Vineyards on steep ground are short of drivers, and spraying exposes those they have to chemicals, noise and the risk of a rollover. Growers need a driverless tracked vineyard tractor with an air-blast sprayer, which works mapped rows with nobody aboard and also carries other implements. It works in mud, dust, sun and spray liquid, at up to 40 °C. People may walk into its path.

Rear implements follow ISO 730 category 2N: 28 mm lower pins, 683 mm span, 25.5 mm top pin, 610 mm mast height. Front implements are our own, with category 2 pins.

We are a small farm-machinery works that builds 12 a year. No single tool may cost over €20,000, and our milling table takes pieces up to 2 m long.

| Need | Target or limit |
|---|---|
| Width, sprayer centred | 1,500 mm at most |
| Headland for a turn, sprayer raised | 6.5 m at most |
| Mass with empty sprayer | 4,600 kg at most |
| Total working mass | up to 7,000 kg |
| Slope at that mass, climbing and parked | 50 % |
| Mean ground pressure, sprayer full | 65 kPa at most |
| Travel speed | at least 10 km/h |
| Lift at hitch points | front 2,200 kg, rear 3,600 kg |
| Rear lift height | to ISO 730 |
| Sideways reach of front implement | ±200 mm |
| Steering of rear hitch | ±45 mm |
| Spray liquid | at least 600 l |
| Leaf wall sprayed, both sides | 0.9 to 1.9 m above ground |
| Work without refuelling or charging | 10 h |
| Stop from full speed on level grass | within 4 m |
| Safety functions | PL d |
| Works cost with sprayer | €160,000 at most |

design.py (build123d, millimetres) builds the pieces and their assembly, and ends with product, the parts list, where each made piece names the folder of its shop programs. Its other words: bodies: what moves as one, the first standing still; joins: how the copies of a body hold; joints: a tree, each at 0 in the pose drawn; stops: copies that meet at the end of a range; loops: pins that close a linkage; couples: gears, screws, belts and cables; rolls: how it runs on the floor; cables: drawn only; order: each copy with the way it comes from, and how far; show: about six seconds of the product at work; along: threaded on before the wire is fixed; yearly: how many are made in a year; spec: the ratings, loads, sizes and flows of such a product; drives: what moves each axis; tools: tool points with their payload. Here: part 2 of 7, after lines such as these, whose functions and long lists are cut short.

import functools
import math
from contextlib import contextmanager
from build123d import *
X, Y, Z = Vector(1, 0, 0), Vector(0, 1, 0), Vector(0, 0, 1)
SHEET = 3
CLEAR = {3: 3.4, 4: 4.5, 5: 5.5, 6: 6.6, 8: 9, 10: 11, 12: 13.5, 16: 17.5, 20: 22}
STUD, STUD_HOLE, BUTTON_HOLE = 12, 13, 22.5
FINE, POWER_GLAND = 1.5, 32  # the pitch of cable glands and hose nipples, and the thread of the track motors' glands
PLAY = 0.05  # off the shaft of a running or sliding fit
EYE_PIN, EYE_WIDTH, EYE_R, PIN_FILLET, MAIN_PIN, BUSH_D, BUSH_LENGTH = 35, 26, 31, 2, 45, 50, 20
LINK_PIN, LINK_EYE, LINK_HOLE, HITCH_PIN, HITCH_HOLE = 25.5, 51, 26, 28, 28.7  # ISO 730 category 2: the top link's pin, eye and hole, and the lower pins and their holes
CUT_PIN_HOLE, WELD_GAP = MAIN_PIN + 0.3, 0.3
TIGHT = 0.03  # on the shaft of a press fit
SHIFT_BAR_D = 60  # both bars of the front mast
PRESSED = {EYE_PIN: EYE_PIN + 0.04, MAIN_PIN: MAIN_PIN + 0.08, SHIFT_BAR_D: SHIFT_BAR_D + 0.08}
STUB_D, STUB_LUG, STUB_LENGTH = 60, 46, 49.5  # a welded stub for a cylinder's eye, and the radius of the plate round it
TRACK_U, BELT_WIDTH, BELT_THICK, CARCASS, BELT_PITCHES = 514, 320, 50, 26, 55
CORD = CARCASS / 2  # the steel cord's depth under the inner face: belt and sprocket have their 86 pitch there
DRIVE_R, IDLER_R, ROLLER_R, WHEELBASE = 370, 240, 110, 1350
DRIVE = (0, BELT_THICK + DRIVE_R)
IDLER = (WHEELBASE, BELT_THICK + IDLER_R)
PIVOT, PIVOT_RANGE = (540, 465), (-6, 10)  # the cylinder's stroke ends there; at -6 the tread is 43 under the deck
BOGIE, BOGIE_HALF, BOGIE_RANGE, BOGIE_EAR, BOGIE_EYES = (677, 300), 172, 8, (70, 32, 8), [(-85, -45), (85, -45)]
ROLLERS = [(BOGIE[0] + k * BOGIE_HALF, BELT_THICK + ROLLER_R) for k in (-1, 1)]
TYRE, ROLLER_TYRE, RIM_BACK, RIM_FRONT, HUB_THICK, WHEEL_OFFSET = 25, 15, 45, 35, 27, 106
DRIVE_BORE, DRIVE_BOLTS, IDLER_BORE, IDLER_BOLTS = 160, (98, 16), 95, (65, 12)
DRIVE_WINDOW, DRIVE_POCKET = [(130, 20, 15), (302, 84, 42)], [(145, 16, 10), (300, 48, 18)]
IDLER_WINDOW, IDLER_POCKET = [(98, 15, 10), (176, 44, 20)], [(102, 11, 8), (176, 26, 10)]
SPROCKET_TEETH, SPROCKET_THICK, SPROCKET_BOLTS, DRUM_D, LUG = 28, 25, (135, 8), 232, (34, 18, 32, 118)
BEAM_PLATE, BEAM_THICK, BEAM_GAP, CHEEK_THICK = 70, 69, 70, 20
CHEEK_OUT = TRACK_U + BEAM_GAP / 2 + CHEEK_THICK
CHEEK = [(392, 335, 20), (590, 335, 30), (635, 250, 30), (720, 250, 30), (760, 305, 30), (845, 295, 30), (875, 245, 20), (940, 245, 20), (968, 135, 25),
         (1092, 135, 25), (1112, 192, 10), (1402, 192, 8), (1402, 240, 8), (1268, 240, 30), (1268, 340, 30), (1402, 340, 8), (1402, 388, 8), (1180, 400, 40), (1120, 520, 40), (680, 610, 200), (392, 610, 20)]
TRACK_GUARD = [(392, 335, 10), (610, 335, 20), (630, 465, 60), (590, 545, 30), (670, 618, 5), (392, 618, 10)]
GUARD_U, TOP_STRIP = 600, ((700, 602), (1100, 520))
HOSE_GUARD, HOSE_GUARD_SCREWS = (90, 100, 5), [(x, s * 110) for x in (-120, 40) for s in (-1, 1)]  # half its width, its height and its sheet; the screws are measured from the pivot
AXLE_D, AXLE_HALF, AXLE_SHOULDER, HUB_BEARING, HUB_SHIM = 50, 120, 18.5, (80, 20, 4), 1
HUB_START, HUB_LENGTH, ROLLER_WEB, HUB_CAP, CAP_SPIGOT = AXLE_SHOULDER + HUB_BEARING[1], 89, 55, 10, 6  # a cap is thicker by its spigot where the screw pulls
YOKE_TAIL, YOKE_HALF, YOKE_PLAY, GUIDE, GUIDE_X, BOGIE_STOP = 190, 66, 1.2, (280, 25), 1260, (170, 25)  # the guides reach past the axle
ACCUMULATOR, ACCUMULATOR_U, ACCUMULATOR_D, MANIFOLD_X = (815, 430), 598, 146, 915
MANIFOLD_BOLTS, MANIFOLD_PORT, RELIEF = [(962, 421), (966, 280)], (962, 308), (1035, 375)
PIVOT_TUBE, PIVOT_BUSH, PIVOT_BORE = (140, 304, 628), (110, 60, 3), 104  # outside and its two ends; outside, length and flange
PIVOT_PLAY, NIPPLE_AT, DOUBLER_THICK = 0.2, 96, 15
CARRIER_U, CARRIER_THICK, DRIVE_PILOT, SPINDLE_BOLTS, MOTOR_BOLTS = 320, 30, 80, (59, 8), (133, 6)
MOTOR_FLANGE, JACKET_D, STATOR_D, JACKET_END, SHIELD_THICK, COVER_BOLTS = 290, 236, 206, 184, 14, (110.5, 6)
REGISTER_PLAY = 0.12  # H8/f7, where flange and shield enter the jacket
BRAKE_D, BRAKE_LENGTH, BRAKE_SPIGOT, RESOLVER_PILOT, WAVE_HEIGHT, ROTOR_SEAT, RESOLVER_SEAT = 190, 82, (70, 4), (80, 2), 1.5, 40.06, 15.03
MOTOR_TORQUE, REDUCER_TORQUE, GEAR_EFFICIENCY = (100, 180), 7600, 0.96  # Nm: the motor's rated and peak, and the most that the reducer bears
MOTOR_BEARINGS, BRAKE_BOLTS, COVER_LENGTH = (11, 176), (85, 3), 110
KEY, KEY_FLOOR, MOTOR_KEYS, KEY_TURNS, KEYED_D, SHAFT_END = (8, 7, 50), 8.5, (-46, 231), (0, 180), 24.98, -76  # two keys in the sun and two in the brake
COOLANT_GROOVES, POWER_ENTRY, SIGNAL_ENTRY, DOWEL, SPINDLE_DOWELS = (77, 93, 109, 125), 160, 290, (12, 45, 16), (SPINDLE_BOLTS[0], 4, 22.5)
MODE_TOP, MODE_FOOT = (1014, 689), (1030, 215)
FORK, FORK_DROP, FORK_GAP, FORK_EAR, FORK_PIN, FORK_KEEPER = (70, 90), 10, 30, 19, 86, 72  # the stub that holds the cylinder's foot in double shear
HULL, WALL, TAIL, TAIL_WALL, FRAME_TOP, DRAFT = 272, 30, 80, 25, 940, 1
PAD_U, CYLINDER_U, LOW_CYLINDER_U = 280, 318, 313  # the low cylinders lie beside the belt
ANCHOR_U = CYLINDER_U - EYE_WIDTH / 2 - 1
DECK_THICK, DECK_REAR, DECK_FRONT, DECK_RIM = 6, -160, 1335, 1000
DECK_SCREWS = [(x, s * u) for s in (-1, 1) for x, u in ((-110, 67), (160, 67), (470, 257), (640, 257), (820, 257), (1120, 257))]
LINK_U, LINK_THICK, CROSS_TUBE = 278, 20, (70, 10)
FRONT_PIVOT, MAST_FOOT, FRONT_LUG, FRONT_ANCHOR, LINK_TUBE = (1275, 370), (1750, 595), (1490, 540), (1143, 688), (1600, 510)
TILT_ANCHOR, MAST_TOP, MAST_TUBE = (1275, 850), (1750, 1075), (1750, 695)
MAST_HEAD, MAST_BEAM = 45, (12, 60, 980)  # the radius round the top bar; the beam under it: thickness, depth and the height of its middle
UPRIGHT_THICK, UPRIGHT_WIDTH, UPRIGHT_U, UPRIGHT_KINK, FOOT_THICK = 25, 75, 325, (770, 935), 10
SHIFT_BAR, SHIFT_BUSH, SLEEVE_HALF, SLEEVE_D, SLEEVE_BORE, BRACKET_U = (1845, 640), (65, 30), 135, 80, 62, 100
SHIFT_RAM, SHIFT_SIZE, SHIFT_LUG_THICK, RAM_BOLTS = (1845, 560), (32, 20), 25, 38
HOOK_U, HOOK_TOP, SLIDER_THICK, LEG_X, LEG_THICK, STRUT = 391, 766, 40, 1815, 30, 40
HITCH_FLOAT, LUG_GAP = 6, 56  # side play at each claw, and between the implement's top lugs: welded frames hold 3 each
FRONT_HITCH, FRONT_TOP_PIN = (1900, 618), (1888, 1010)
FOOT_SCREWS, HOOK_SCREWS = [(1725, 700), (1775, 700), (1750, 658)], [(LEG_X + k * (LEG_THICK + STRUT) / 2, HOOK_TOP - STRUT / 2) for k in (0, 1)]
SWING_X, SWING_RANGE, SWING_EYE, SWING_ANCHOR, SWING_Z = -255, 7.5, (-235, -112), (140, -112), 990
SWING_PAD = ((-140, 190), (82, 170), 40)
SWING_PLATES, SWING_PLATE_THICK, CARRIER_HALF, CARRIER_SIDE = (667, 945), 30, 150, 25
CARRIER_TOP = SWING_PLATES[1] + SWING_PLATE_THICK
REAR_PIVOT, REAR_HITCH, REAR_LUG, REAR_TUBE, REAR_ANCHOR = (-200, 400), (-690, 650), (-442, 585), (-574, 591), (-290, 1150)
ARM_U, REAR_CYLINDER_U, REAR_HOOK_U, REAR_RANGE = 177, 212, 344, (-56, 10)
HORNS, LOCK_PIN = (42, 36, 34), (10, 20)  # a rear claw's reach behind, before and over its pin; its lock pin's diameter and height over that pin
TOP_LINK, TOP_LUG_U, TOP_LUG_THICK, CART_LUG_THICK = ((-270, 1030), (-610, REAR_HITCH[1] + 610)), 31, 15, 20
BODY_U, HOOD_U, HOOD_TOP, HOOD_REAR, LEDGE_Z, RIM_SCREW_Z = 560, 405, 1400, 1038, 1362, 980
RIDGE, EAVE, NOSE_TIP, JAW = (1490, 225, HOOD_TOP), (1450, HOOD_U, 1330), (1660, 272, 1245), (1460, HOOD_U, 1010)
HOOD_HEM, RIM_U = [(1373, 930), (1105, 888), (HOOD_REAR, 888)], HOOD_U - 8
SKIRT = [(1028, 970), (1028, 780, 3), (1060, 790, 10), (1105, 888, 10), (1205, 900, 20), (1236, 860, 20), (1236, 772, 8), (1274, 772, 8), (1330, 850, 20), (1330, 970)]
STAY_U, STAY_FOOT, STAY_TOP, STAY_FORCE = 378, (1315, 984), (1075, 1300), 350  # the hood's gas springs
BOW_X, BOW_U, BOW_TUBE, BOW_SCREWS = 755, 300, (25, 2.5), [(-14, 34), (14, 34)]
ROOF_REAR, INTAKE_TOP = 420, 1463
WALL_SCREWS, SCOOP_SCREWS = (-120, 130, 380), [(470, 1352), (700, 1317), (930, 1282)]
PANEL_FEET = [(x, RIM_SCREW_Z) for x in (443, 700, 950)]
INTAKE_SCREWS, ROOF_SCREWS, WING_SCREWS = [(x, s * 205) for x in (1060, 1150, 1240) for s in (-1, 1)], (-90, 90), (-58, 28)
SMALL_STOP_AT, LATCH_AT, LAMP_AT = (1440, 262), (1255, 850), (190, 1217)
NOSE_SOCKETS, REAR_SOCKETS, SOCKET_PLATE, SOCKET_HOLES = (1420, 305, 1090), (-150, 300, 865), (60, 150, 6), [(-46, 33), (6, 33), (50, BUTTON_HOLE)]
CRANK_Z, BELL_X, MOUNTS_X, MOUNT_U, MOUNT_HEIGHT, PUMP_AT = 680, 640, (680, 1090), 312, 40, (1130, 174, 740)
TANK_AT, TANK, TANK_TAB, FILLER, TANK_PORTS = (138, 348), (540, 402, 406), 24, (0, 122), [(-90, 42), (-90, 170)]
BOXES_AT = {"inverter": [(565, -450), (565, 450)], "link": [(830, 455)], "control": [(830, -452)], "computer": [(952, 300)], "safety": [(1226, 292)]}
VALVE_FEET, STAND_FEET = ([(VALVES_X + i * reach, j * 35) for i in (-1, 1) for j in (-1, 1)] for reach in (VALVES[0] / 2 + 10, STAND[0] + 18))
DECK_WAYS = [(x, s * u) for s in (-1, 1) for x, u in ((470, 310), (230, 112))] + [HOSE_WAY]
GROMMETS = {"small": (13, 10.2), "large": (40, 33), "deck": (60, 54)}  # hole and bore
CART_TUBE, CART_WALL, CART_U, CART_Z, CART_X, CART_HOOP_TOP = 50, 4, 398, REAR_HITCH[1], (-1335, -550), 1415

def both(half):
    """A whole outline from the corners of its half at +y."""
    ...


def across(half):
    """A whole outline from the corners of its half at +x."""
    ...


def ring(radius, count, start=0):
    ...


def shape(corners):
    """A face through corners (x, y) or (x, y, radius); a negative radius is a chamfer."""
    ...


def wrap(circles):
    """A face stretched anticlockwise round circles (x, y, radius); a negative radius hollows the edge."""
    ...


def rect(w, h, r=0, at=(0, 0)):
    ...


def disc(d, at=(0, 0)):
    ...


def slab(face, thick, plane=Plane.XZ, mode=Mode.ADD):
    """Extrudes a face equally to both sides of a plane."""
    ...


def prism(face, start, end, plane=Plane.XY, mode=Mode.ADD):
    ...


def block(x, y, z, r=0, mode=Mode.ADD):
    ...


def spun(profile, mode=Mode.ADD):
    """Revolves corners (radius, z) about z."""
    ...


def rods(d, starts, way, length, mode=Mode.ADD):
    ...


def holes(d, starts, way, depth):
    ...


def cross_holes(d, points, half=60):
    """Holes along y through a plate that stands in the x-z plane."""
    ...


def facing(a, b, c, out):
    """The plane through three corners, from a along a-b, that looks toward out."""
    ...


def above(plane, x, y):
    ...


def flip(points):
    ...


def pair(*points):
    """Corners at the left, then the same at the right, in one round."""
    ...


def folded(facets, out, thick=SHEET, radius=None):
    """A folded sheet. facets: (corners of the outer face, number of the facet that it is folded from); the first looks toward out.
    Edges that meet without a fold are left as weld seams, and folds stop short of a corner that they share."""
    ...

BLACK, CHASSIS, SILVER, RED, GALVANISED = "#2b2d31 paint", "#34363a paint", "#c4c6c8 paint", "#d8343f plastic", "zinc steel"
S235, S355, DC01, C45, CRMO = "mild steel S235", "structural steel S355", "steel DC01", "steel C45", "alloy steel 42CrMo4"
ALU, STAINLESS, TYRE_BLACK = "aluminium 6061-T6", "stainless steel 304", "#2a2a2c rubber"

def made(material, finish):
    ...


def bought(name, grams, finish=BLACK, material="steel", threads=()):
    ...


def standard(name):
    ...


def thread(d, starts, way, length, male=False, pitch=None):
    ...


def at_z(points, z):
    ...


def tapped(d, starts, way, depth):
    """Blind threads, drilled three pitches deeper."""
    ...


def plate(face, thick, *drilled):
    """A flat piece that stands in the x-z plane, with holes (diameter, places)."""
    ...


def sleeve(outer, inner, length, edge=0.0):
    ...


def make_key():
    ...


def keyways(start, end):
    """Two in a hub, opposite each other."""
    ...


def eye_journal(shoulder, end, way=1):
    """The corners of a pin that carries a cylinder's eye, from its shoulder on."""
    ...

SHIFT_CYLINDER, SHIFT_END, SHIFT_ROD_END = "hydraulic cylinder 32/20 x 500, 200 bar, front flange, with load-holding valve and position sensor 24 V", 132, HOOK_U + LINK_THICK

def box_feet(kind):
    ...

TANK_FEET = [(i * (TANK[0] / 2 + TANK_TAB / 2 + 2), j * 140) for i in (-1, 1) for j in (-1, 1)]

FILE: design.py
@made(S355, CHASSIS)
def make_deck():
    z, rim, cheek = FRAME_TOP, BODY_U - SHEET, RIM_U
    edges = [((DECK_REAR, rim, z), (972, rim, z)), ((1052, cheek, z), (DECK_FRONT, cheek, z))]
    floor = pair(*edges[0], (1010, 420, z), (1020, cheek, z), *edges[1], (DECK_FRONT, 236, z), (432, 236, z))
    rims = [([a, b, (*b[:2], DECK_RIM), (*a[:2], DECK_RIM)], 0) for edge in edges for a, b in (edge, flip(edge))]
    with BuildPart() as p:
        add(folded([(floor, None), *rims], -Z, DECK_THICK, 8))
        holes(CLEAR[10], at_z(DECK_SCREWS, z), Z, DECK_THICK)
        holes(CLEAR[12], [(x, s * MOUNT_U, z) for x in MOUNTS_X for s in (-1, 1)], Z, DECK_THICK)
        holes(60.4, at_z([SWING_ANCHOR], z), Z, DECK_THICK)
        holes(GROMMETS["deck"][0], at_z(DECK_WAYS, z), Z, DECK_THICK)
        feet = [(x + i, y + j) for kind, spots in BOXES_AT.items() for x, y in spots for i, j in box_feet(kind)]
        feet += [(ROOF_REAR - 20, y) for y in ROOF_SCREWS] + STAND_FEET + [(BOW_X + i, s * (BOW_U + j)) for s in (-1, 1) for i, j in BOW_SCREWS]
        holes(6, at_z(feet, z), Z, DECK_THICK)
        holes(6, [(TANK_AT[0] + i, s * TANK_AT[1] + j, z) for s in (-1, 1) for i, j in TANK_FEET], Z, DECK_THICK)
        for s in (-1, 1):
            holes(6, [(x, s * rim, RIM_SCREW_Z) for x in (*WALL_SCREWS, *(x for x, _ in PANEL_FEET))], Y * -s, DECK_THICK)
            holes(CLEAR[6], [(STAY_FOOT[0], s * cheek, STAY_FOOT[1])], Y * -s, DECK_THICK)
    return p.part


@made(DC01, CHASSIS)
def make_deck_skirt():
    """It stays when the hood opens, round the large stop, and carries the latch."""
    return plate(shape(SKIRT), SHEET, (STUD_HOLE, [LATCH_AT]))


@made(S235, CHASSIS)
def make_socket_plate():
    """The implements' lines are plugged in here"""
    wide, high, thick = SOCKET_PLATE
    return plate(rect(wide, high, 2), thick, *((d, [(0, z)]) for z, d in SOCKET_HOLES))


@made(S355, CHASSIS)
def make_swing_pad():
    """Under the deck, it takes the swing cylinder's moment to the tail"""
    ((x0, x1), (inner, outer), thick), (x, y), r = SWING_PAD, SWING_ANCHOR, 30 + WELD_GAP / 2
    with BuildPart() as p:
        notch = [(x + r, -inner, 4), (x + r, y - r, r), (x - r, y - r, r), (x - r, -inner, 4)]
        prism(shape([(x0, -outer, 10), (x1, -outer, 10), (x1, -inner, 10), *notch, (x0, -inner, 10)]), FRAME_TOP - thick, FRAME_TOP)
    return p.part


# ================================================================ track frame
@made(S355, CHASSIS)
def make_track_cheek():
    window = rect(FORK[0] + 2, FORK[1] + WELD_GAP, 0, (MODE_FOOT[0], MODE_FOOT[1] - FORK_DROP))
    return plate(shape(CHEEK) - window, CHEEK_THICK, (PIVOT_TUBE[0] + WELD_GAP, [PIVOT]), (ACCUMULATOR_D, [ACCUMULATOR]), (CUT_PIN_HOLE, [BOGIE]),
                 (12, MANIFOLD_BOLTS), (13, [MANIFOLD_PORT]), (8, [(RELIEF[0] + x, RELIEF[1] + z) for x, z in ring(28, 4)]))


@made(S355, CHASSIS)
def make_track_guard():
    return plate(shape(TRACK_GUARD), 10, (PIVOT_TUBE[0] + WELD_GAP, [PIVOT]), (8, [(PIVOT[0] + x, PIVOT[1] + z) for x, z in HOSE_GUARD_SCREWS]))


@made(S235, CHASSIS)
def make_hose_guard():
    """Over the tension hose, where it stands out past the belt. Its ends slope, so that vine posts slide off"""
    half, high, thick = HOSE_GUARD
    with BuildPart() as p:
        add(folded(saddle(-140, 200, half, high, (25, 25), 36, thick - SHEET), Z, thick))
        slab(shape([(-141, -1), (201, -1), (201, 60), (120, high + 1), (-50, high + 1), (-141, 60)]), 3 * half, mode=Mode.INTERSECT)
        holes(CLEAR[8], at_z(HOSE_GUARD_SCREWS, 0), Z, thick)
    return p.part


@made(S355, CHASSIS)
def make_top_strip():
    return plate(rect(math.dist(*TOP_STRIP), BEAM_GAP), 10)


@made(S355, CHASSIS)
def make_guide_bar():
    return plate(rect(GUIDE[0], BEAM_GAP), GUIDE[1])


@made(S355, CHASSIS)
def make_bogie_stop():
    return plate(rect(BOGIE_STOP[0], BEAM_GAP), BOGIE_STOP[1])


@made(S355, CHASSIS)
def make_tension_seat():
    return plate(rect(BEAM_GAP, 70), 25, (CLEAR[16], [(0, 0)]))


@made(S355, CHASSIS)
def make_pivot_tube():
    (outer, start, end), (seat, deep, _) = PIVOT_TUBE, PIVOT_BUSH
    length = end - start
    with BuildPart() as p:
        spun([(seat / 2, 0, -1), (outer / 2, 0, -1), (outer / 2, length, -1), (seat / 2, length, -1), (seat / 2, length - deep - 1), (PIVOT_BORE / 2, length - deep - 1), (PIVOT_BORE / 2, deep + 1), (seat / 2, deep + 1)])
        holes(8, [(outer / 2, 0, NIPPLE_AT)], -X, 22)
    return p.part


FORK_END = LOW_CYLINDER_U - FORK_GAP / 2 - FORK_EAR


@made(S355, CHASSIS)
def make_mode_stub():
    """Along x from its forked end through both cheeks; the pin lies on the x axis."""
    length, top, floor = CHEEK_OUT - FORK_END, FORK[1] / 2 - FORK_DROP, -EYE_R - 4
    slot = [(FORK_EAR + FORK_GAP, top, 3), (FORK_EAR + FORK_GAP, floor, 3), (FORK_EAR, floor, 3), (FORK_EAR, top, 3)]
    with BuildPart() as p:
        slab(shape([(0, top - FORK[1], 3), (length, top - FORK[1], 3), (length, top, 3), *slot, (0, top, 3)]), FORK[0])
        holes(EYE_PIN, [(0, 0, 0)], X, FORK_PIN + 4)
        holes(CLEAR[8], [(FORK_KEEPER, 0, 0)], -Y, FORK[0])
        holes(8, [(FORK_KEEPER, 0, 0)], Y, FORK[0])
    return p.part


@made(CRMO, "zinc steel")
def make_fork_pin():
    """Kept by a screw across it, and drawn out inward by the thread in its end."""
    r = (EYE_PIN - PLAY) / 2
    with BuildPart() as p:
        spun([(0, -FORK_PIN), (r, -FORK_PIN, -1), (r, 0, -1), (0, 0)])
        tapped(10, [(0, 0, 0)], -Z, 16)
        holes(CLEAR[8], [(-EYE_PIN, 0, -FORK_KEEPER)], X, 2 * EYE_PIN)
    return p.part


CARRIER_REACH, CARRIER_CLAMPS = math.dist(DRIVE, PIVOT), [(x, s * 80) for x in (200, 400) for s in (-1, 1)]  # it is screwed down by these to be bored


@made(S355, CHASSIS)
def make_drive_carrier():
    """From the drive axle along x to the pivot; turned over, it serves the other side."""
    with BuildPart() as p:
        prism(wrap([(0, 0, 155), (CARRIER_REACH, 0, 115)]) - disc(DRIVE_PILOT) - disc(PIVOT_TUBE[0] + WELD_GAP, (CARRIER_REACH, 0)), 0, CARRIER_THICK)
        holes(CLEAR[16], at_z(ring(*SPINDLE_BOLTS), 0), Z, CARRIER_THICK)
        holes(26, at_z(ring(*SPINDLE_BOLTS), 0), Z, 17)
        holes(DOWEL[0], at_z(ring(*SPINDLE_DOWELS), 0), Z, CARRIER_THICK)
        holes(10, at_z(ring(*MOTOR_BOLTS, 30), 0), Z, CARRIER_THICK)
        holes(CLEAR[8], at_z(CARRIER_CLAMPS, 0), Z, CARRIER_THICK)
    return p.part


@bought("hardened dowel pin ISO 8734, 12 m6 x 45", 40, "steel")
def make_dowel():
    """Four of them take the wheel drive's torque; the motor's flange shuts them in"""
    d, length, _ = DOWEL
    with BuildPart() as p:
        spun([(0, 0), ((d + TIGHT / 2) / 2, 0, -1), ((d + TIGHT / 2) / 2, length, -1), (0, length)])
    return p.part


@made(S355, CHASSIS)
def make_carrier_doubler():
    """The belt pulls 180 mm outside the carrier, and would bend it without this"""
    with BuildPart() as p:
        prism(wrap([(0, 0, 147), (CARRIER_REACH, 0, 107)]) - disc(160) - disc(PIVOT_TUBE[0] + WELD_GAP, (CARRIER_REACH, 0)), 0, DOUBLER_THICK)
        holes(CLEAR[16], at_z(CARRIER_CLAMPS, 0), Z, DOUBLER_THICK)
    return p.part


@made(S355, CHASSIS)
def make_bogie():
    x, z, r = BOGIE_EAR
    drop = ROLLERS[0][1] - BOGIE[1]
    face = wrap([(-BOGIE_HALF, drop, 60), (0, -190, -105), (BOGIE_HALF, drop, 60), (x, z, r), (-x, z, r)])
    return plate(face, BEAM_THICK, (BUSH_D, [(0, 0)]), (HUB_BEARING[0], [(-BOGIE_HALF, drop), (BOGIE_HALF, drop)]), (CLEAR[8], BOGIE_EYES))


@made(S355, CHASSIS)
def make_idler_yoke():
    with BuildPart() as p:
        slab(shape(both([(-YOKE_TAIL, YOKE_HALF, 5), (YOKE_HALF, YOKE_HALF, 12)])), BEAM_THICK)
        cross_holes(HUB_BEARING[0], [(0, 0)])
        tapped(20, [(-YOKE_TAIL, 0, 0)], X, 30)
    return p.part


@bought("diaphragm accumulator 1.4 l, 210 bar, precharged to 60 bar", 5200, threads=thread(20, [(0, 0, 0)], -Z, 14, True))
def make_accumulator():
    r, centre = ACCUMULATOR_D / 2, MANIFOLD_X - ACCUMULATOR[0]
    with BuildPart() as p:
        with Locations((0, 0, centre)):
            Sphere(r)
        rods(38, [(0, 0, 0)], Z, 35)
        rods(20, [(0, 0, 0)], -Z, 14)
    return p.part


@bought("tension valve manifold, 200 bar, with a check valve from accumulator to cylinder, and a bleed screw", 4200, threads=thread(20, [(MANIFOLD_X, 0, ACCUMULATOR[1])], X, 16))
def make_tension_manifold():
    """The accumulator pushes the idler out with 20 kN. Oil gets back only over the relief valve, so the idler stands against 45 kN, more than motor or brake pull in reverse"""
    with BuildPart() as p:
        slab(shape([(MANIFOLD_X, 385, 4), (942, 360, 4), (942, 282, 4), (966, 250, 4), (982, 250, 4), (982, 470, 4), (MANIFOLD_X, 470, 4)]), 2 * (ACCUMULATOR_U - CHEEK_OUT))
        cross_holes(CLEAR[12], MANIFOLD_BOLTS)
        holes(20, [(MANIFOLD_X, 0, ACCUMULATOR[1])], X, 16)
    return p.part


@made(S235, CHASSIS)
def make_manifold_strap():
    return plate(shape([(966, 252, 6), (982, 252, 6), (978, 340, 60), (984, 485, 8), (925, 485, 8), (930, 345, 60), (943, 282, 20)]), 6, (CLEAR[12], MANIFOLD_BOLTS))


@bought("stone-release relief valve, flanged, 160 bar, from cylinder to accumulator, unaffected by back pressure", 1500)
def make_relief_valve():
    with BuildPart() as p:
        spun([(0, 0), (45, 0), (45, 42, -5), (14, 42), (14, 50, -2), (0, 50)])
        holes(CLEAR[8], at_z(ring(28, 4), 0), Z, 42)
    return p.part


# ================================================================ wheels, rollers and belt
def wheel(tyre_r, bore, bolts, screw, window, pocket, stock=0):
    """Six windows and six dished spokes; the hub's seat is z = 0. With stock it is the casting, parted at the back of the web."""
    r, boss, back, front = tyre_r - TYRE, bolts[0] + 20, 3, HUB_THICK - 3
    rim = [(r + stock, -RIM_BACK), (r + stock * 1.6, back), (r + stock, RIM_FRONT)] if stock else [(r, -RIM_BACK), (r, RIM_FRONT)]
    hub = [(boss - stock, HUB_THICK + stock), (bore / 2 - stock, HUB_THICK + stock), (bore / 2 - stock * 1.5, back), (bore / 2 - stock, -stock), (boss - stock, -stock)]
    with BuildPart() as p:
        spun([(r - 22, back, 8), (r - 17, -RIM_BACK, 4), *rim, (r - 13, RIM_FRONT, 4), (r - 22, front, 8), (boss + 3, front, 4),
              *(hub if stock else hub[:2] + hub[3:]), (boss + 3, back, 4)])
        opening = Solid.extrude_taper(Pos(0, 0, RIM_FRONT) * -shape(both([(x, y + 3, c + 3) for x, y, c in window])), (0, 0, -RIM_FRONT + 2), 8)
        dish = Solid.extrude_taper(Pos(0, 0, front + 1) * -shape(both(pocket)), (0, 0, -10), 20)
        add([Rot(0, 0, 60 * k + turn) * tool for k in range(6) for tool, turn in ((opening, 30), (dish, 0))], mode=Mode.SUBTRACT)
        if not stock:
            holes(CLEAR[screw], at_z(ring(*bolts), 0), Z, HUB_THICK)
    return p.part


@made("aluminium A356", SILVER)
def make_drive_wheel(stock=0):
    return wheel(DRIVE_R, DRIVE_BORE, DRIVE_BOLTS, 12, DRIVE_WINDOW, DRIVE_POCKET, stock)


@made("aluminium A356", SILVER)
def make_idler_wheel(stock=0):
    return wheel(IDLER_R, IDLER_BORE, IDLER_BOLTS, 10, IDLER_WINDOW, IDLER_POCKET, stock)


def tyre(r, thick, start, end):
    """Bonded to its rim over a glue line of 0.1."""
    with BuildPart() as p:
        spun([(r - thick + 0.1, start), (r, start, 7), (r, end, 7), (r - thick + 0.1, end)])
    return p.part


@made("rubber NR", TYRE_BLACK)
def make_drive_tyre():
    return tyre(DRIVE_R, TYRE, -RIM_BACK, RIM_FRONT)


@made("rubber NR", TYRE_BLACK)
def make_idler_tyre():
    return tyre(IDLER_R, TYRE, -RIM_BACK, RIM_FRONT)


@made("rubber NR", TYRE_BLACK)
def make_roller_tyre():
    return tyre(ROLLER_R, ROLLER_TYRE, 22, HUB_LENGTH)


@made(C45, CHASSIS)
def make_roller():
    r, bore = ROLLER_R - ROLLER_TYRE, AXLE_D / 2
    with BuildPart() as p:
        spun([(bore, 0, -1), (31, 0), (31, 22), (r, 22, -1), (r, HUB_LENGTH, -1), (72, HUB_LENGTH), (72, ROLLER_WEB), (bore, ROLLER_WEB, -1)])
    return p.part

@made(ALU, CHASSIS)
def make_roller_cap():
    """Its hub reaches over the axle's end and clamps the roller's web; the rim stands clear"""
    hole, bore, foot = CLEAR[12] / 2, AXLE_D / 2 + 0.1, ROLLER_WEB - HUB_LENGTH
    with BuildPart() as p:
        spun([(hole, -CAP_SPIGOT), (bore, -CAP_SPIGOT), (bore, foot, -1), (36, foot, -1), (36, 0.5), (84, 0.5, -0.5), (84, HUB_CAP, -7), (hole, HUB_CAP)])
    return p.part


@made(C45, CHASSIS)
def make_idler_hub():
    seat, bore = WHEEL_OFFSET - HUB_START, AXLE_D / 2
    with BuildPart() as p:
        spun([(bore, 0, -1), (31, 0), (31, seat - 22), (80, seat - 22, -1), (80, seat, -1), ((IDLER_BORE - PLAY) / 2, seat), ((IDLER_BORE - PLAY) / 2, HUB_LENGTH, -1), (bore, HUB_LENGTH, -1)])
        holes(10, at_z(ring(*IDLER_BOLTS), seat), -Z, 22)
    return p.part


@made(ALU, BLACK)
def make_idler_cap():
    hole, spigot, rim = CLEAR[12] / 2, AXLE_D / 2 - 0.1, (IDLER_BORE - 1) / 2
    with BuildPart() as p:
        spun([(hole, -CAP_SPIGOT), (spigot, -CAP_SPIGOT, -1), (spigot, 0), (rim, 0, -0.5), (rim, HUB_CAP, -3), (hole, HUB_CAP)])
    return p.part


@made(CRMO, "steel")
def make_wheel_axle():
    seat = (AXLE_D + TIGHT / 2) / 2
    half = [(AXLE_D / 2 + 3, AXLE_SHOULDER), (seat, AXLE_SHOULDER), (seat, HUB_START - 1), ((AXLE_D - PLAY) / 2, HUB_START - 1), ((AXLE_D - PLAY) / 2, AXLE_HALF, -1), (0, AXLE_HALF)]
    with BuildPart() as p:
        spun([*half, *((r, HUB_SHIM * (z == AXLE_SHOULDER) - z, *edge) for r, z, *edge in reversed(half))])
        for s in (-1, 1):
            tapped(12, [(0, 0, s * AXLE_HALF)], Z * -s, 22)
    return p.part


@bought("shim ring DIN 988 50 x 62, chosen from 0.5 to 1.5 to set the bearings", 8, "steel")
def make_hub_shim():
    return sleeve(62, AXLE_D + 0.1, HUB_SHIM)


HUB_BEARING_NAME = "sealed tapered roller bearing 32010 with flanged cup, 50 x 80 x 20"


@bought(HUB_BEARING_NAME, 200, "steel")
def make_hub_cone():
    with BuildPart() as p:
        spun([(AXLE_D / 2, 0), (32, 0), (33.5, HUB_BEARING[1]), (AXLE_D / 2, HUB_BEARING[1])])
    return p.part


@bought(HUB_BEARING_NAME, 190, "steel")
def make_hub_cup():
    outer, wide, flange = HUB_BEARING
    with BuildPart() as p:
        spun([(32.05, 0), ((outer + TIGHT) / 2, 0, -0.5), ((outer + TIGHT) / 2, wide - flange), (outer / 2 + 3.5, wide - flange), (outer / 2 + 3.5, wide), (33.55, wide)])
    return p.part


@made("wear steel 450 HB", CHASSIS)
def make_sprocket():
    root, tip, deep, _ = LUG
    top, floor = DRIVE_R - 4, DRIVE_R - deep - 4
    tooth = [(top - 4, -root / 2 - 7), (floor, -tip / 2 - 4, 4), (floor, tip / 2 + 4, 4), (top - 4, root / 2 + 7)]
    turned = lambda c, a: (c[0] * math.cos(a) - c[1] * math.sin(a), c[0] * math.sin(a) + c[1] * math.cos(a), *c[2:])
    face = shape([turned(c, math.tau * k / SPROCKET_TEETH - math.pi / 2) for k in range(SPROCKET_TEETH) for c in tooth])
    return plate(face, SPROCKET_THICK, (DRUM_D + 0.4, [(0, 0)]), (CLEAR[16], ring(*SPROCKET_BOLTS)), (130, ring(238, 8, 22.5)))


BELT_SLOPE = 2 * math.atan2(DRIVE_R - IDLER_R, WHEELBASE)
CORD_LENGTH = 2 * WHEELBASE + (DRIVE_R + CORD) * (math.pi + BELT_SLOPE) + (IDLER_R + CORD) * (math.pi - BELT_SLOPE)


def belt_plane(s):
    """On the belt's inner face, s mm of cord on from under the drive axle, first round the drive wheel: x along the belt, z outward."""
    turn = math.pi + BELT_SLOPE
    for (x, z), r, start, sweep in ((DRIVE, DRIVE_R, 0, turn), (IDLER, IDLER_R, turn, math.tau - turn)):
        wrapped = (r + CORD) * sweep
        if s <= wrapped + WHEELBASE:
            a = start + min(s / (r + CORD), sweep)
            out, along = Vector(-math.sin(a), 0, -math.cos(a)), Vector(-math.cos(a), 0, math.sin(a))
            return Plane(Vector(x, 0, z) + out * r + along * max(s - wrapped, 0), x_dir=along, z_dir=out)
        s -= wrapped + WHEELBASE


@bought(f"rubber track belt {BELT_WIDTH} x 86 x {BELT_PITCHES}, steel cord {CORD:g} under its inner face, with drive and guide lugs", 173000, "#55534e rubber", "rubber")
def make_track_belt():
    pitch = CORD_LENGTH / BELT_PITCHES
    band = lambda thick: wrap([(*DRIVE, DRIVE_R + thick), (*IDLER, IDLER_R + thick)])
    root, tip, deep, wide = LUG
    half = BELT_WIDTH / 2 - 1
    bar = shape([(-30, -half), (20, -half), (20, -70), (32, -45), (32, 45), (20, 70), (20, half), (-30, half), (-30, 70), (-18, 45), (-18, -45), (-30, -70)])
    tread = Solid.extrude(Pos(0, 0, CARCASS - 6) * bar, (0, 0, BELT_THICK - CARCASS + 6))
    lug = Solid.make_loft([Pos(0, 0, z) * rect(long, across_belt).outer_wire() for z, long, across_belt in ((2, root, wide), (-deep, tip, wide - 8))], ruled=True)  # it fills the channel between the wheels
    with BuildPart() as p:
        slab(band(CARCASS) - band(0), BELT_WIDTH)
        add([belt_plane(k * pitch).location * tooth for k in range(BELT_PITCHES) for tooth in (tread, lug)])
        block((-200, WHEELBASE + 200), (-BELT_WIDTH, BELT_WIDTH), (-10, 0), mode=Mode.SUBTRACT)  # the tread is pressed flat on the ground
    return p.part


# ================================================================ wheel drive: z runs outward from the drive carrier
REDUCER = "two-stage planetary reducer, wheel drive 44.7:1, 7.6 kNm, with a disconnect cap for towing"
SPINDLE_U = CARRIER_U + CARRIER_THICK
HUB_SEATS = [TRACK_U - SPINDLE_U + k * WHEEL_OFFSET for k in (-1, 1)]
SPROCKET_SEAT = TRACK_U - SPINDLE_U - SPROCKET_THICK / 2


@bought(REDUCER, 17500, threads=thread(16, at_z(ring(*SPINDLE_BOLTS), 0), Z, 24))
def make_reducer_spindle():
    with BuildPart() as p:
        spun([(23, -12), ((DRIVE_PILOT - PLAY) / 2, -12, -1), ((DRIVE_PILOT - PLAY) / 2, 0), (73, 0), (73, 25), (65, 25), (65, 72), (60, 72), (60, 124), (70, 124), (70, 128), (82, 128), (82, 142), (9.05, 142), (9.05, 59), (23, 59)])
        rods(65, at_z(ring(49.5, 4), 142), Z, 53)  # second-stage planets
        holes(16, at_z(ring(*SPINDLE_BOLTS), 0), Z, 24)
        holes(DOWEL[0] + TIGHT, at_z(ring(*SPINDLE_DOWELS), 0), Z, DOWEL[2] + 2)
    return p.part


@bought(REDUCER, 42000, threads=[*thread(12, at_z(ring(*DRIVE_BOLTS), HUB_SEATS[0]), Z, 24), *thread(12, at_z(ring(*DRIVE_BOLTS), HUB_SEATS[1]), -Z, 24),
                                 *thread(16, at_z(ring(*SPROCKET_BOLTS), SPROCKET_SEAT), -Z, 22)])
def make_reducer_hub():
    (a, b), neck, drum = HUB_SEATS, (DRIVE_BORE - PLAY) / 2, DRUM_D / 2
    with BuildPart() as p:
        spun([(67, 26), (neck, 26, -1), (neck, a), (drum, a), (drum, SPROCKET_SEAT - 22), (152, SPROCKET_SEAT - 22), (152, SPROCKET_SEAT), (drum, SPROCKET_SEAT), (drum, b, -1), (neck, b), (neck, b + 38, -4),
              (0, b + 38), (0, 250), (85, 250), (85, 102), (78, 102), (78, 94), (85, 94), (85, 71.8), (75, 71.8), (75, 60), (67, 60)])
        holes(12, at_z(ring(*DRIVE_BOLTS), a), Z, 24)
        holes(12, at_z(ring(*DRIVE_BOLTS), b), -Z, 24)
        holes(16, at_z(ring(*SPROCKET_BOLTS), SPROCKET_SEAT), -Z, 22)
        add([Pos(x, y, b + 38) * Solid.extrude(shape(ring(6, 6)), Z * 4) for x, y in ring(64, 12)])  # the screws of its cover
        prism(wrap([(-26, 0, 9), (0, 0, 18), (26, 0, 9), (0, 0, 18)]), b + 38, b + 41)  # turned over, this cap pushes the sun's coupling out, and the track runs free of motor and brake
        rods(14, [(0, 0, b + 41)], Z, 6)
        add([Pos(x, y, b + 41) * Solid.extrude(shape(ring(6, 6)), Z * 4) for x, y in ring(26, 2)])
    return p.part


@bought(REDUCER, 1500, "steel")
def make_reducer_bearing():
    return sleeve(170 - 2 * PLAY, 120, 21.9)  # angular contact


@bought(REDUCER, 300, "black rubber")
def make_reducer_face_seal():
    return sleeve(150 - 2 * PLAY, 130, 10)


@bought(REDUCER, 3900, "steel")
def make_reducer_carrier():
    with BuildPart() as p:
        spun([(9.05, 142.2), (16, 142.2), (16, 199), (74, 199), (74, 210.8), (9.05, 210.8)])
        rods(70, at_z(ring(49, 3), 210.8), Z, 29)  # first-stage planets
    return p.part


@bought(REDUCER, 900, "steel")
def make_reducer_sun():
    with BuildPart() as p:
        floor = 2 - SHAFT_END - CARRIER_THICK
        spun([(12.5, -10, -0.5), (22, -10), (22, floor + 10), (9, floor + 10), (9, 211), (13, 211), (13, 240), (9, 240), (9, 249.6), (0, 249.6), (0, floor), (12.5, floor)])
        keyways(-10, floor)
    return p.part


# ================================================================ track motor: z runs inward from the drive carrier
COOLANT_PORTS, SHIELD_BACK = (COOLANT_GROOVES[0], COOLANT_GROOVES[-1]), JACKET_END + SHIELD_THICK
COVER_R, COVER_WALL, RESOLVER_Z = BRAKE_D / 2 + 10, 8, SHIELD_BACK + BRAKE_LENGTH - RESOLVER_PILOT[1]
JACKET_FLAT, COVER_FLAT = (JACKET_D / 2 - 2.5, COOLANT_PORTS[0] - 15), (COVER_R - 1, SIGNAL_ENTRY - 16)  # how far from the axis each lies, and where it starts


def port_flat(flat, end):
    """Glands and nipples seal on it."""
    reach, start = flat
    block((reach, reach + 10), (-40, 40), (start, end), mode=Mode.SUBTRACT)


@made(ALU, "aluminium")
def make_motor_flange():
    pilot, register, seat = (DRIVE_PILOT - PLAY) / 2, (STATOR_D - REGISTER_PLAY) / 2, MOTOR_BEARINGS[0]
    with BuildPart() as p:
        spun([(20, -12, -0.5), (pilot, -12, -1), (pilot, 0), (MOTOR_FLANGE / 2, 0, -1), (MOTOR_FLANGE / 2, SHIELD_THICK, -1), (register, SHIELD_THICK), (register, seat + 15, -1), (26, seat + 15, -0.5), (26, seat), (20, seat)])
        holes(CLEAR[10], at_z(ring(*MOTOR_BOLTS, 30), 0), Z, SHIELD_THICK)
    return p.part


@made(ALU, "aluminium")
def make_motor_jacket():
    with BuildPart() as p:
        spun([(STATOR_D / 2, SHIELD_THICK, -1), (MOTOR_FLANGE / 2, SHIELD_THICK, -1), (MOTOR_FLANGE / 2, 2 * SHIELD_THICK, -1), (JACKET_D / 2, 2 * SHIELD_THICK), (JACKET_D / 2, JACKET_END, -1), (STATOR_D / 2, JACKET_END, -1)])
        holes(CLEAR[10], at_z(ring(*MOTOR_BOLTS, 30), SHIELD_THICK), Z, SHIELD_THICK)
        tapped(6, at_z(ring(*COVER_BOLTS, 30), JACKET_END), -Z, 16)
        port_flat(JACKET_FLAT, JACKET_END)
        holes(14, [(JACKET_D / 2, 0, z) for z in COOLANT_PORTS], -X, 20)
        holes(POWER_GLAND, [(JACKET_D / 2, 0, POWER_ENTRY)], -X, 20)
    return p.part


@made(ALU, "aluminium")
def make_motor_shield():
    """Its spigot centres the brake, and the brake the resolver."""
    register, seat, back, spigot, top = (STATOR_D - REGISTER_PLAY) / 2, MOTOR_BEARINGS[1], SHIELD_BACK, (BRAKE_SPIGOT[0] - PLAY) / 2, SHIELD_BACK + BRAKE_SPIGOT[1]
    with BuildPart() as p:
        spun([(26, seat, -0.5), (register, seat, -1), (register, JACKET_END), (JACKET_D / 2, JACKET_END, -0.5), (JACKET_D / 2, back, -0.5), (spigot, back), (spigot, top, -0.5), (22, top),
              (22, seat + 15 + WAVE_HEIGHT), (26, seat + 15 + WAVE_HEIGHT)])
        holes(CLEAR[6], at_z(ring(*COVER_BOLTS, 30), JACKET_END), Z, SHIELD_THICK)
        holes(8, at_z(ring(*BRAKE_BOLTS, 60), seat), Z, back - seat)
    return p.part


@made(ALU, "aluminium")
def make_motor_cover():
    back, end, bore = SHIELD_BACK, SHIELD_BACK + COVER_LENGTH, COVER_R - COVER_WALL
    with BuildPart() as p:
        spun([(bore, back, -1), (JACKET_D / 2, back, -0.5), (JACKET_D / 2, back + 8, -1), (COVER_R, back + 8), (COVER_R, end, -3), (0, end), (0, end - 6), (bore, end - 6)])
        holes(CLEAR[6], at_z(ring(*COVER_BOLTS, 30), back), Z, 8)
        port_flat(COVER_FLAT, end)
        holes(16, [(COVER_R, 0, SIGNAL_ENTRY)], -X, COVER_WALL + 2)  # the gland of the brake and resolver cable
    return p.part


def screw_in(d, length, bore, flats, high):
    """A gland or nipple: its thread lies under z = 0."""
    with BuildPart() as p:
        spun([(bore / 2, -length), (d / 2, -length), (d / 2, 0), (0.46 * flats, 0), (0.46 * flats, high, -1), (bore / 2, high)])
        prism(shape(ring(flats / 3 ** 0.5, 6)) - disc(bore), 0, 6)
    return p.part


@bought("EMC cable gland M32 x 1.5 with O-ring, for 15 to 21 mm, IP 68", 110, "chrome", "brass", thread(POWER_GLAND, [(0, 0, 0)], -Z, 10, True, FINE))
def make_power_gland():
    return screw_in(POWER_GLAND, 10, 20.4, 36, 28)


@bought("EMC cable gland M16 x 1.5 with O-ring, for 5 to 10 mm, IP 68", 25, "chrome", "brass", thread(16, [(0, 0, 0)], -Z, 6, True, FINE))
def make_signal_gland():
    return screw_in(16, 6, 10.4, 20, 22)


@bought("hose nipple M14 x 1.5 with sealing ring, for 10 mm hose", 30, "brass", "brass", thread(14, [(0, 0, 0)], -Z, 10, True, FINE))
def make_coolant_nipple():
    return screw_in(14, 10, 8, 19, 22)


@made(CRMO, "steel")
def make_motor_shaft():
    (front, rear), slim, seat, core = MOTOR_BEARINGS, KEYED_D / 2, (25 + TIGHT / 2) / 2, ROTOR_SEAT / 2
    tail = RESOLVER_Z
    with BuildPart() as p:
        spun([(0, SHAFT_END), (slim, SHAFT_END, -1), (slim, front), (seat, front), (seat, front + 15), (15.5, front + 15), (15.5, 40), (19.5, 44), (19.5, 55), (core, 56), (core, 146), (23, 146), (23, 156), (15.5, 164), (15.5, rear),
              (seat, rear), (seat, rear + 15), (slim, rear + 15), (slim, tail, -1), (RESOLVER_SEAT / 2, tail), (RESOLVER_SEAT / 2, tail + 18, -0.5), (0, tail + 18)])
        add([Pos(0, 0, z) * Rot(0, 0, turn) * make_key() for z in MOTOR_KEYS for turn in KEY_TURNS], mode=Mode.SUBTRACT)
    return p.part


TRACK_MOTOR = "frameless synchronous servo motor 780 V, 22.5 kW, {} Nm, {} Nm peak, with grooved cooling sleeve, its two O-rings, and winding sensors".format(*MOTOR_TORQUE)


@bought(TRACK_MOTOR, 15500, "copper")
def make_motor_stator():
    with BuildPart() as p:
        spun([(69, 32, 8), (96, 32, 8), (96, 56), (STATOR_D / 2 - PLAY, 56), (STATOR_D / 2 - PLAY, 146), (96, 146), (96, 170, 8), (69, 170, 8), (69, 146), (65, 146), (65, 56), (69, 56)])
        for z in COOLANT_GROOVES:
            prism(disc(STATOR_D) - disc(STATOR_D - 10), z - 6, z + 6, mode=Mode.SUBTRACT)
        for k, span in enumerate(zip(COOLANT_GROOVES, COOLANT_GROOVES[1:])):  # the coolant crosses to the next groove at opposite sides in turn
            block(sorted((-1) ** k * -r for r in (STATOR_D / 2 - 5, STATOR_D)), (-12, 12), span, mode=Mode.SUBTRACT)
    return p.part


@bought(TRACK_MOTOR, 7400, "steel")
def make_motor_rotor():
    return sleeve(128, 40, 90)


@bought("wave washer for a 52 mm bearing, free height 3, 120 N as fitted", 3, "blackened steel", "spring steel")
def make_wave_washer():
    return sleeve(51.5, 44, WAVE_HEIGHT)


@standard("BEARING 6205")
def make_motor_bearing_inner():
    return sleeve(33.6, 25, 15)


@standard("BEARING 6205")
def make_motor_bearing_outer():
    return sleeve(52, 33.7, 15, 0.3)


@bought("radial shaft seal 25 x 40 x 7, NBR", 12, "black rubber", "rubber")
def make_shaft_seal():
    return sleeve(40 + 2 * TIGHT, KEYED_D, 7)


BRAKE, RESOLVER, RESOLVER_BOLTS = f"spring-applied disc brake, {BRAKE_D} across, 24 V 88 W, 160 Nm holding", "frameless resolver size 21", (34, 2)


@bought(BRAKE, 12000, threads=thread(4, at_z(ring(*RESOLVER_BOLTS, 90), BRAKE_LENGTH - RESOLVER_PILOT[1]), -Z, 10))
def make_brake_body():
    (spigot, high), pilot, floor = BRAKE_SPIGOT, (RESOLVER_PILOT[0] + PLAY) / 2, BRAKE_LENGTH - RESOLVER_PILOT[1]
    with BuildPart() as p:
        spun([(spigot / 2, 0, -0.5), (BRAKE_D / 2, 0), (BRAKE_D / 2, BRAKE_LENGTH, -2), (pilot, BRAKE_LENGTH, -0.5), (pilot, floor), (24, floor), (24, 19.2), (76, 19.2), (76, 8.8), (24, 8.8), (24, high + 1), (spigot / 2, high + 1)])
        holes(CLEAR[8], at_z(ring(*BRAKE_BOLTS, 60), 0), Z, BRAKE_LENGTH)
        holes(4, at_z(ring(*RESOLVER_BOLTS, 90), floor), -Z, 10)
    return p.part


@bought(BRAKE, 1200, "steel")
def make_brake_disc():
    with BuildPart() as p:
        spun([(12.5, 7), (22, 7), (22, 9), (74, 9), (74, 19), (22, 19), (22, 59), (12.5, 59)])
        keyways(7, 59)
    return p.part


@bought(RESOLVER, 160, "steel")
def make_resolver_stator():
    with BuildPart() as p:
        spun([(15.5, 0), (RESOLVER_PILOT[0] / 2, 0), (RESOLVER_PILOT[0] / 2, 3), (27, 3), (27, 18), (15.5, 18)])
        holes(CLEAR[4], at_z(ring(*RESOLVER_BOLTS, 90), 0), Z, 3)
    return p.part


@bought(RESOLVER, 60, "copper")
def make_resolver_rotor():
    return sleeve(30, 15, 18)


# ================================================================ front linkage
# The plates are screwed down by these holes to be bored
CLAMP_HOLES = {"link": [(1370, 405), (1520, 460), (1675, 545)], "slider": [(1812, 1040), (1815, 995)], "carrier": [(-205, 480), (-245, 560), (-260, 860)], "arm": [(-285, 440), (-440, 500), (-500, 530)],
               "swing": [(-305, -110), (-305, 110), (-225, 110)]}


@made(S355, CHASSIS)
def make_front_link():
    return plate(wrap([(*FRONT_PIVOT, 50), (1590, 470, 60), (*MAST_FOOT, 48), (*FRONT_LUG, STUB_LUG)]), LINK_THICK, (BUSH_D, [FRONT_PIVOT, MAST_FOOT]), (STUB_D + WELD_GAP, [FRONT_LUG]),
                 (CLEAR[8], CLAMP_HOLES["link"]))


def round_tube(d, wall, half):
    with BuildPart() as p:
        prism(disc(d) - disc(d - 2 * wall), -half, half)
    return p.part


@made(S355, CHASSIS)
def make_link_tube():
    return round_tube(*CROSS_TUBE, LINK_U)


@made(S355, CHASSIS)
def make_upright():
    """Cranked outward toward its foot; x = 0 is its middle."""
    w, (low, high), top_u = UPRIGHT_WIDTH / 2, UPRIGHT_KINK, ANCHOR_U
    level = lambda u, z: [(-w, u, z), (w, u, z)]
    foot, z = MAST_FOOT[1] - 45, MAST_TOP[1]
    head = [(w, top_u, z - 55), (MAST_HEAD, top_u, z - 25), (MAST_HEAD, top_u, z + 20), (20, top_u, z + MAST_HEAD)]
    with BuildPart() as p:
        add(folded([([(-w, UPRIGHT_U, foot + 20), (20 - w, UPRIGHT_U, foot), (w - 20, UPRIGHT_U, foot), (w, UPRIGHT_U, foot + 20), *level(UPRIGHT_U, low)[::-1]], None),
                    ([*level(UPRIGHT_U, low), *level(top_u, high)[::-1]], 0),
                    ([*level(top_u, high), *across(head)], 1)], Y, UPRIGHT_THICK, 50))
        cross_holes(MAIN_PIN, [(0, MAST_FOOT[1])], 400)
        cross_holes(SHIFT_BAR_D, [(0, z)], 400)
        holes(10, [(x - MAST_FOOT[0], UPRIGHT_U, z) for x, z in FOOT_SCREWS], -Y, UPRIGHT_THICK)
    return p.part


@made(S355, CHASSIS)
def make_foot_plate():
    x, z = MAST_FOOT
    return plate(shape([(x - 52, z - 50, 15), (x + 42, z - 50, 8), (x + 42, z + 125, 8), (x - 52, z + 125, 8)]), FOOT_THICK, (MAIN_PIN, [MAST_FOOT]), (CLEAR[10], FOOT_SCREWS))


@made(S355, CHASSIS)
def make_mast_beam():
    thick, deep, _ = MAST_BEAM
    return plate(rect(2 * (ANCHOR_U - UPRIGHT_THICK), deep), thick)


@made(S355, CHASSIS)
def make_mast_tube():
    return round_tube(*CROSS_TUBE, UPRIGHT_U - UPRIGHT_THICK)


@made(S355, CHASSIS)
def make_sleeve_bracket():
    x, z = SHIFT_RAM
    return plate(wrap([(*MAST_TUBE, 46), (x - RAM_BOLTS, z - 14, 20), (x + RAM_BOLTS, z - 14, 20), (*SHIFT_BAR, 50)]), 12, (CROSS_TUBE[0] + 0.4, [MAST_TUBE]), (SLEEVE_D + 0.4, [SHIFT_BAR]),
                 (SHIFT_SIZE[0] + 10.6, [SHIFT_RAM]), (10, [(x - RAM_BOLTS, z), (x + RAM_BOLTS, z)]))


@made(S355, CHASSIS)
def make_shift_sleeve():
    seat, deep = SHIFT_BUSH
    with BuildPart() as p:
        spun(both([(SLEEVE_D / 2, SLEEVE_HALF, -1), (seat / 2, SLEEVE_HALF, -0.5), (seat / 2, SLEEVE_HALF - deep), (SLEEVE_BORE / 2, SLEEVE_HALF - deep)]))
    return p.part


@made(CRMO, "#6f7378 steel")
def make_top_bar():
    r, shoulder, end = (SHIFT_BAR_D - PLAY) / 2, ANCHOR_U + 0.5, CYLINDER_U + EYE_WIDTH / 2 + 0.5
    seat, inside = PRESSED[SHIFT_BAR_D] / 2, ANCHOR_U - UPRIGHT_THICK
    with BuildPart() as p:
        spun([*eye_journal(shoulder, end, -1)[::-1], (r, -shoulder, -1), (r, inside), (seat, inside), (seat, shoulder, -1), *eye_journal(shoulder, end)])
        for s in (-1, 1):
            tapped(10, [(0, 0, s * end)], Z * -s, 22)
    return p.part


@made("hardened shaft steel", "#6f7378 steel")
def make_shift_bar():
    with BuildPart() as p:
        prism(disc(SHIFT_BAR_D), -SHIFT_ROD_END, SHIFT_ROD_END)
        tapped(12, [(0, 0, SHIFT_ROD_END)], -Z, 24)
    return p.part


@made(S355, CHASSIS)
def make_front_hook():
    """An open claw. The top pin keeps the implement from rising out of it."""
    (x, z), r = FRONT_HITCH, HITCH_HOLE / 2
    claw = [(x + 46, z + 52, 5), (x + r + 12, z + 52, 4), (x + r, z + 28, 10), (x + r, z - r, r - 0.1), (x - r, z - r, r - 0.1), (x - r, z + 72, 40)]
    return plate(shape([(1800, 588, 20), (1862, 588, 10), (1878, 566, 15), (x + 46, 566, 35), *claw, (1880, HOOK_TOP + 4, 6), (1800, HOOK_TOP + 4, 4)]), LINK_THICK,
                 (SHIFT_BAR_D + 0.4, [SHIFT_BAR]), (CLEAR[10], HOOK_SCREWS))


@made(S355, CHASSIS)
def make_carriage_leg():
    u = SLIDER_THICK / 2
    with BuildPart() as p:
        slab(shape([(u, 965), (335, HOOK_TOP - STRUT, 10), (HOOK_U, HOOK_TOP - STRUT), (HOOK_U, HOOK_TOP), (300, 826, 80), (62, 1032, 30), (u, 1032)]), LEG_THICK)
        tapped(10, [(HOOK_U, 0, HOOK_SCREWS[0][1])], -X, 20)
    return p.part


@made(S355, CHASSIS)
def make_carriage_strut():
    """Ties the hooks together"""
    with BuildPart() as p:
        prism(rect(STRUT, STRUT), -HOOK_U, HOOK_U)
        for s in (-1, 1):
            tapped(10, [(0, 0, s * HOOK_U)], Z * -s, 20)
    return p.part


@made(S355, CHASSIS)
def make_slider():
    return plate(wrap([(*MAST_TOP, MAST_HEAD), (LEG_X, 975, 28), (*FRONT_TOP_PIN, 34)]), SLIDER_THICK, (SHIFT_BUSH[0], [MAST_TOP]), (LINK_HOLE, [FRONT_TOP_PIN]), (CLEAR[8], CLAMP_HOLES["slider"]))


@made(S355, CHASSIS)
def make_shift_lug():
    x, z = SHIFT_RAM
    return plate(shape([(x - 24, z - 24, 20), (x + 24, z - 24, 20), (x + 24, 690, 10), (1802, 690, 10), (1802, 600, 20)]), SHIFT_LUG_THICK, (CLEAR[12], [SHIFT_RAM, SHIFT_BAR]))


def hitch_pin(d, grip):
    with BuildPart() as p:
        spun([(0, -8), (d / 2 + 6, -8, -2), (d / 2 + 6, 0), (d / 2, 0), (d / 2, grip - 0.5, -1), (10, grip - 0.5), (10, grip + 27), (0, grip + 27)])
    return p.part


HITCH_COLLAR, HITCH_PLATE = 3, 10
TOP_PIN_GRIP, REAR_PIN_GRIP = LUG_GAP + 2 * HITCH_PLATE, CART_TUBE + HITCH_PLATE


def claw_journal():
    """The corners of a lower pin under z = 0. The claw takes it between collar and head, whose cones lead it in."""
    r, end = HITCH_PIN / 2, -HITCH_COLLAR - LINK_THICK - 2 * HITCH_FLOAT
    return [(0, end - 8), (r + 3, end - 8, -1), (r + 3, end - HITCH_COLLAR), (r, end), (r, -HITCH_COLLAR), (r + 5, -1), (r + 5, 0)]


@bought("implement pin category 2, 28 mm, with coned collar and head, M20", 400, "zinc steel", threads=thread(20, [(0, 0, 0)], Z, 37, True))
def make_front_hitch_pin():
    with BuildPart() as p:
        spun([*claw_journal(), (10, 0), (10, 37), (0, 37)])
    return p.part


@bought("top link pin category 2, 25.5 mm, M20", 430, "zinc steel", threads=thread(20, [(0, 0, TOP_PIN_GRIP - 0.5)], Z, 27.5, True))
def make_top_hitch_pin():
    return hitch_pin(LINK_PIN, TOP_PIN_GRIP)


# ================================================================ rear linkage
@made(S355, CHASSIS)
def make_carrier_side():
    return plate(shape([(-252, 352, 45), (-150, 352, 45), (-150, 520, 60), (-190, 640, 60), (-190, 1000, 40), (-240, 1200, 45), (-345, 1200, 45), (-330, 640, 80)]), CARRIER_SIDE, (MAIN_PIN, [REAR_PIVOT]), (60.4, [REAR_ANCHOR]),
                 (CLEAR[8], CLAMP_HOLES["carrier"]))


@made("structural steel S690QL", CHASSIS)
def make_carrier_plate():
    """The upper one rests on the thrust washer, and carries the whole implement across to both sides."""
    with BuildPart() as p:
        prism(shape(both([(-303, 26, 20), (-355, 26, 5), (-355, 80, 60), (-328, CARRIER_HALF), (-194, CARRIER_HALF), (-166, 20, 80)])), 0, SWING_PLATE_THICK)  # notched for the top link
        holes(MAIN_PIN, [(SWING_X, 0, 0)], Z, SWING_PLATE_THICK)
        holes(STUB_D + WELD_GAP, at_z([SWING_EYE], 0), Z, SWING_PLATE_THICK)
        holes(CLEAR[8], at_z(CLAMP_HOLES["swing"], 0), Z, SWING_PLATE_THICK)
    return p.part


@made("phosphor bronze", "bronze")
def make_thrust_washer():
    with BuildPart() as p:
        prism(disc(100) - disc(MAIN_PIN + 0.5), 0, SWING_PLATES[1] - FRAME_TOP)
    return p.part


@made(S355, CHASSIS)
def make_top_link_lug():
    z, (x, top) = CARRIER_TOP, TOP_LINK[0]
    return plate(shape([(-335, z), (-198, z), (x + 30, top + 36, 30), (x - 30, top + 36, 30)]), TOP_LUG_THICK, (LINK_HOLE, [TOP_LINK[0]]))


@made(S355, CHASSIS)
def make_rear_arm():
    return plate(wrap([(*REAR_PIVOT, 46), (*REAR_LUG, STUB_LUG), (*REAR_TUBE, 50), (-440, 480, 50)]), LINK_THICK, (BUSH_D, [REAR_PIVOT]), (STUB_D + WELD_GAP, [REAR_LUG]), (70.4, [REAR_TUBE]),
                 (CLEAR[8], CLAMP_HOLES["arm"]))


@made(S355, CHASSIS)
def make_rear_tube():
    return round_tube(*CROSS_TUBE, REAR_HOOK_U + LINK_THICK)


@bought("ribbed tube plug 70 x 10", 25, "black plastic", "LDPE")
def make_tube_plug():
    outer, wall = CROSS_TUBE
    r = outer / 2 - wall + TIGHT
    with BuildPart() as p:
        spun([(0, 0), (r - 3, 0), (r - 3, -16), (r, -16, -1), (r, 0), (outer / 2 - 2, 0), (outer / 2 - 2, 1.5, -0.5), (0, 1.5)])
    return p.part


@made(S355, CHASSIS)
def make_rear_hook():
    """An open claw that picks a fixed pin up from below; a lock pin through both horns shuts it"""
    (x, z), (tube_x, tube_z), r, (rear, front, high) = REAR_HITCH, REAR_TUBE, HITCH_HOLE / 2, HORNS
    mouth = [(x + r, z + high, -7), (x + r, z - r, r - 0.1), (x - r, z - r, r - 0.1), (x - r, z + high, -7)]
    body = [(x - rear, z + high, 6), (x - rear, z - 45, 45), (tube_x - 20, tube_z - 55, 60), (tube_x + 50, tube_z - 55, 48), (tube_x + 50, tube_z + 50, 48), (x + front, tube_z + 60, 8), (x + front, z + high, 4)]
    with BuildPart() as p:
        add(plate(shape(mouth + body), LINK_THICK, (70.4, [REAR_TUBE])))
        holes(LOCK_PIN[0] + 0.2, [(x + front, 0, z + LOCK_PIN[1])], -X, front + rear)
    return p.part


@bought("ball lock pin 10 x 78 with push button", 75, "stainless steel", STAINLESS)
def make_lock_pin():
    """Its balls are drawn as a bead"""
    r, grip = LOCK_PIN[0] / 2, HORNS[0] + HORNS[1] + 0.2
    with BuildPart() as p:
        spun([(0, -grip - 7), (r, -grip - 7, -1), (r, -grip - 3), (r + 0.6, -grip - 1), (r + 0.6, -grip), (r, -grip), (r, 0), (7, 0), (7, 14), (11, 16), (11, 20), (4, 20), (4, 25), (0, 25)])
    return p.part

@bought("top link category 2, turnbuckle with two eyes for 25.5 mm pins", 4200)
def make_top_link():
    length = math.dist(*TOP_LINK)
    with BuildPart() as p:
        spun(both([(0, length / 2 - 20), (11, length / 2 - 20), (11, 115), (20, 115, -4)]))
        for k, wide in ((-1, 2 * TOP_LUG_U - 1), (1, LINK_EYE)):
            rods(52, [(0, -wide / 2, k * length / 2)], Y, wide)
        cross_holes(LINK_PIN + 0.2, [(0, k * length / 2) for k in (-1, 1)])
    return p.part


@bought("implement pin category 2, 28 mm, with long shank, coned collar and head, M20", 600, "zinc steel", threads=thread(20, [(0, 0, REAR_PIN_GRIP - 0.5)], Z, 27.5, True))
def make_rear_hitch_pin():
    r, end = HITCH_PIN / 2, REAR_PIN_GRIP - 0.5
    with BuildPart() as p:
        spun([*claw_journal(), (r, 0), (r, end, -1), (10, end), (10, end + 27.5), (0, end + 27.5)])
    return p.part


# ================================================================ body panels
HOOD_SHOULDER = facing(RIDGE, (HOOD_REAR, *RIDGE[1:]), EAVE, Z)
HOOD_BROW = facing(RIDGE, flip([RIDGE])[0], NOSE_TIP, Z)
BROW_WAY = HOOD_BROW.shift_origin(above(HOOD_BROW, 1605, 0))
SMALL_STOP = above(HOOD_SHOULDER, *SMALL_STOP_AT)


def on_side(points, u):
    return [(x, u, z) for x, z in points]
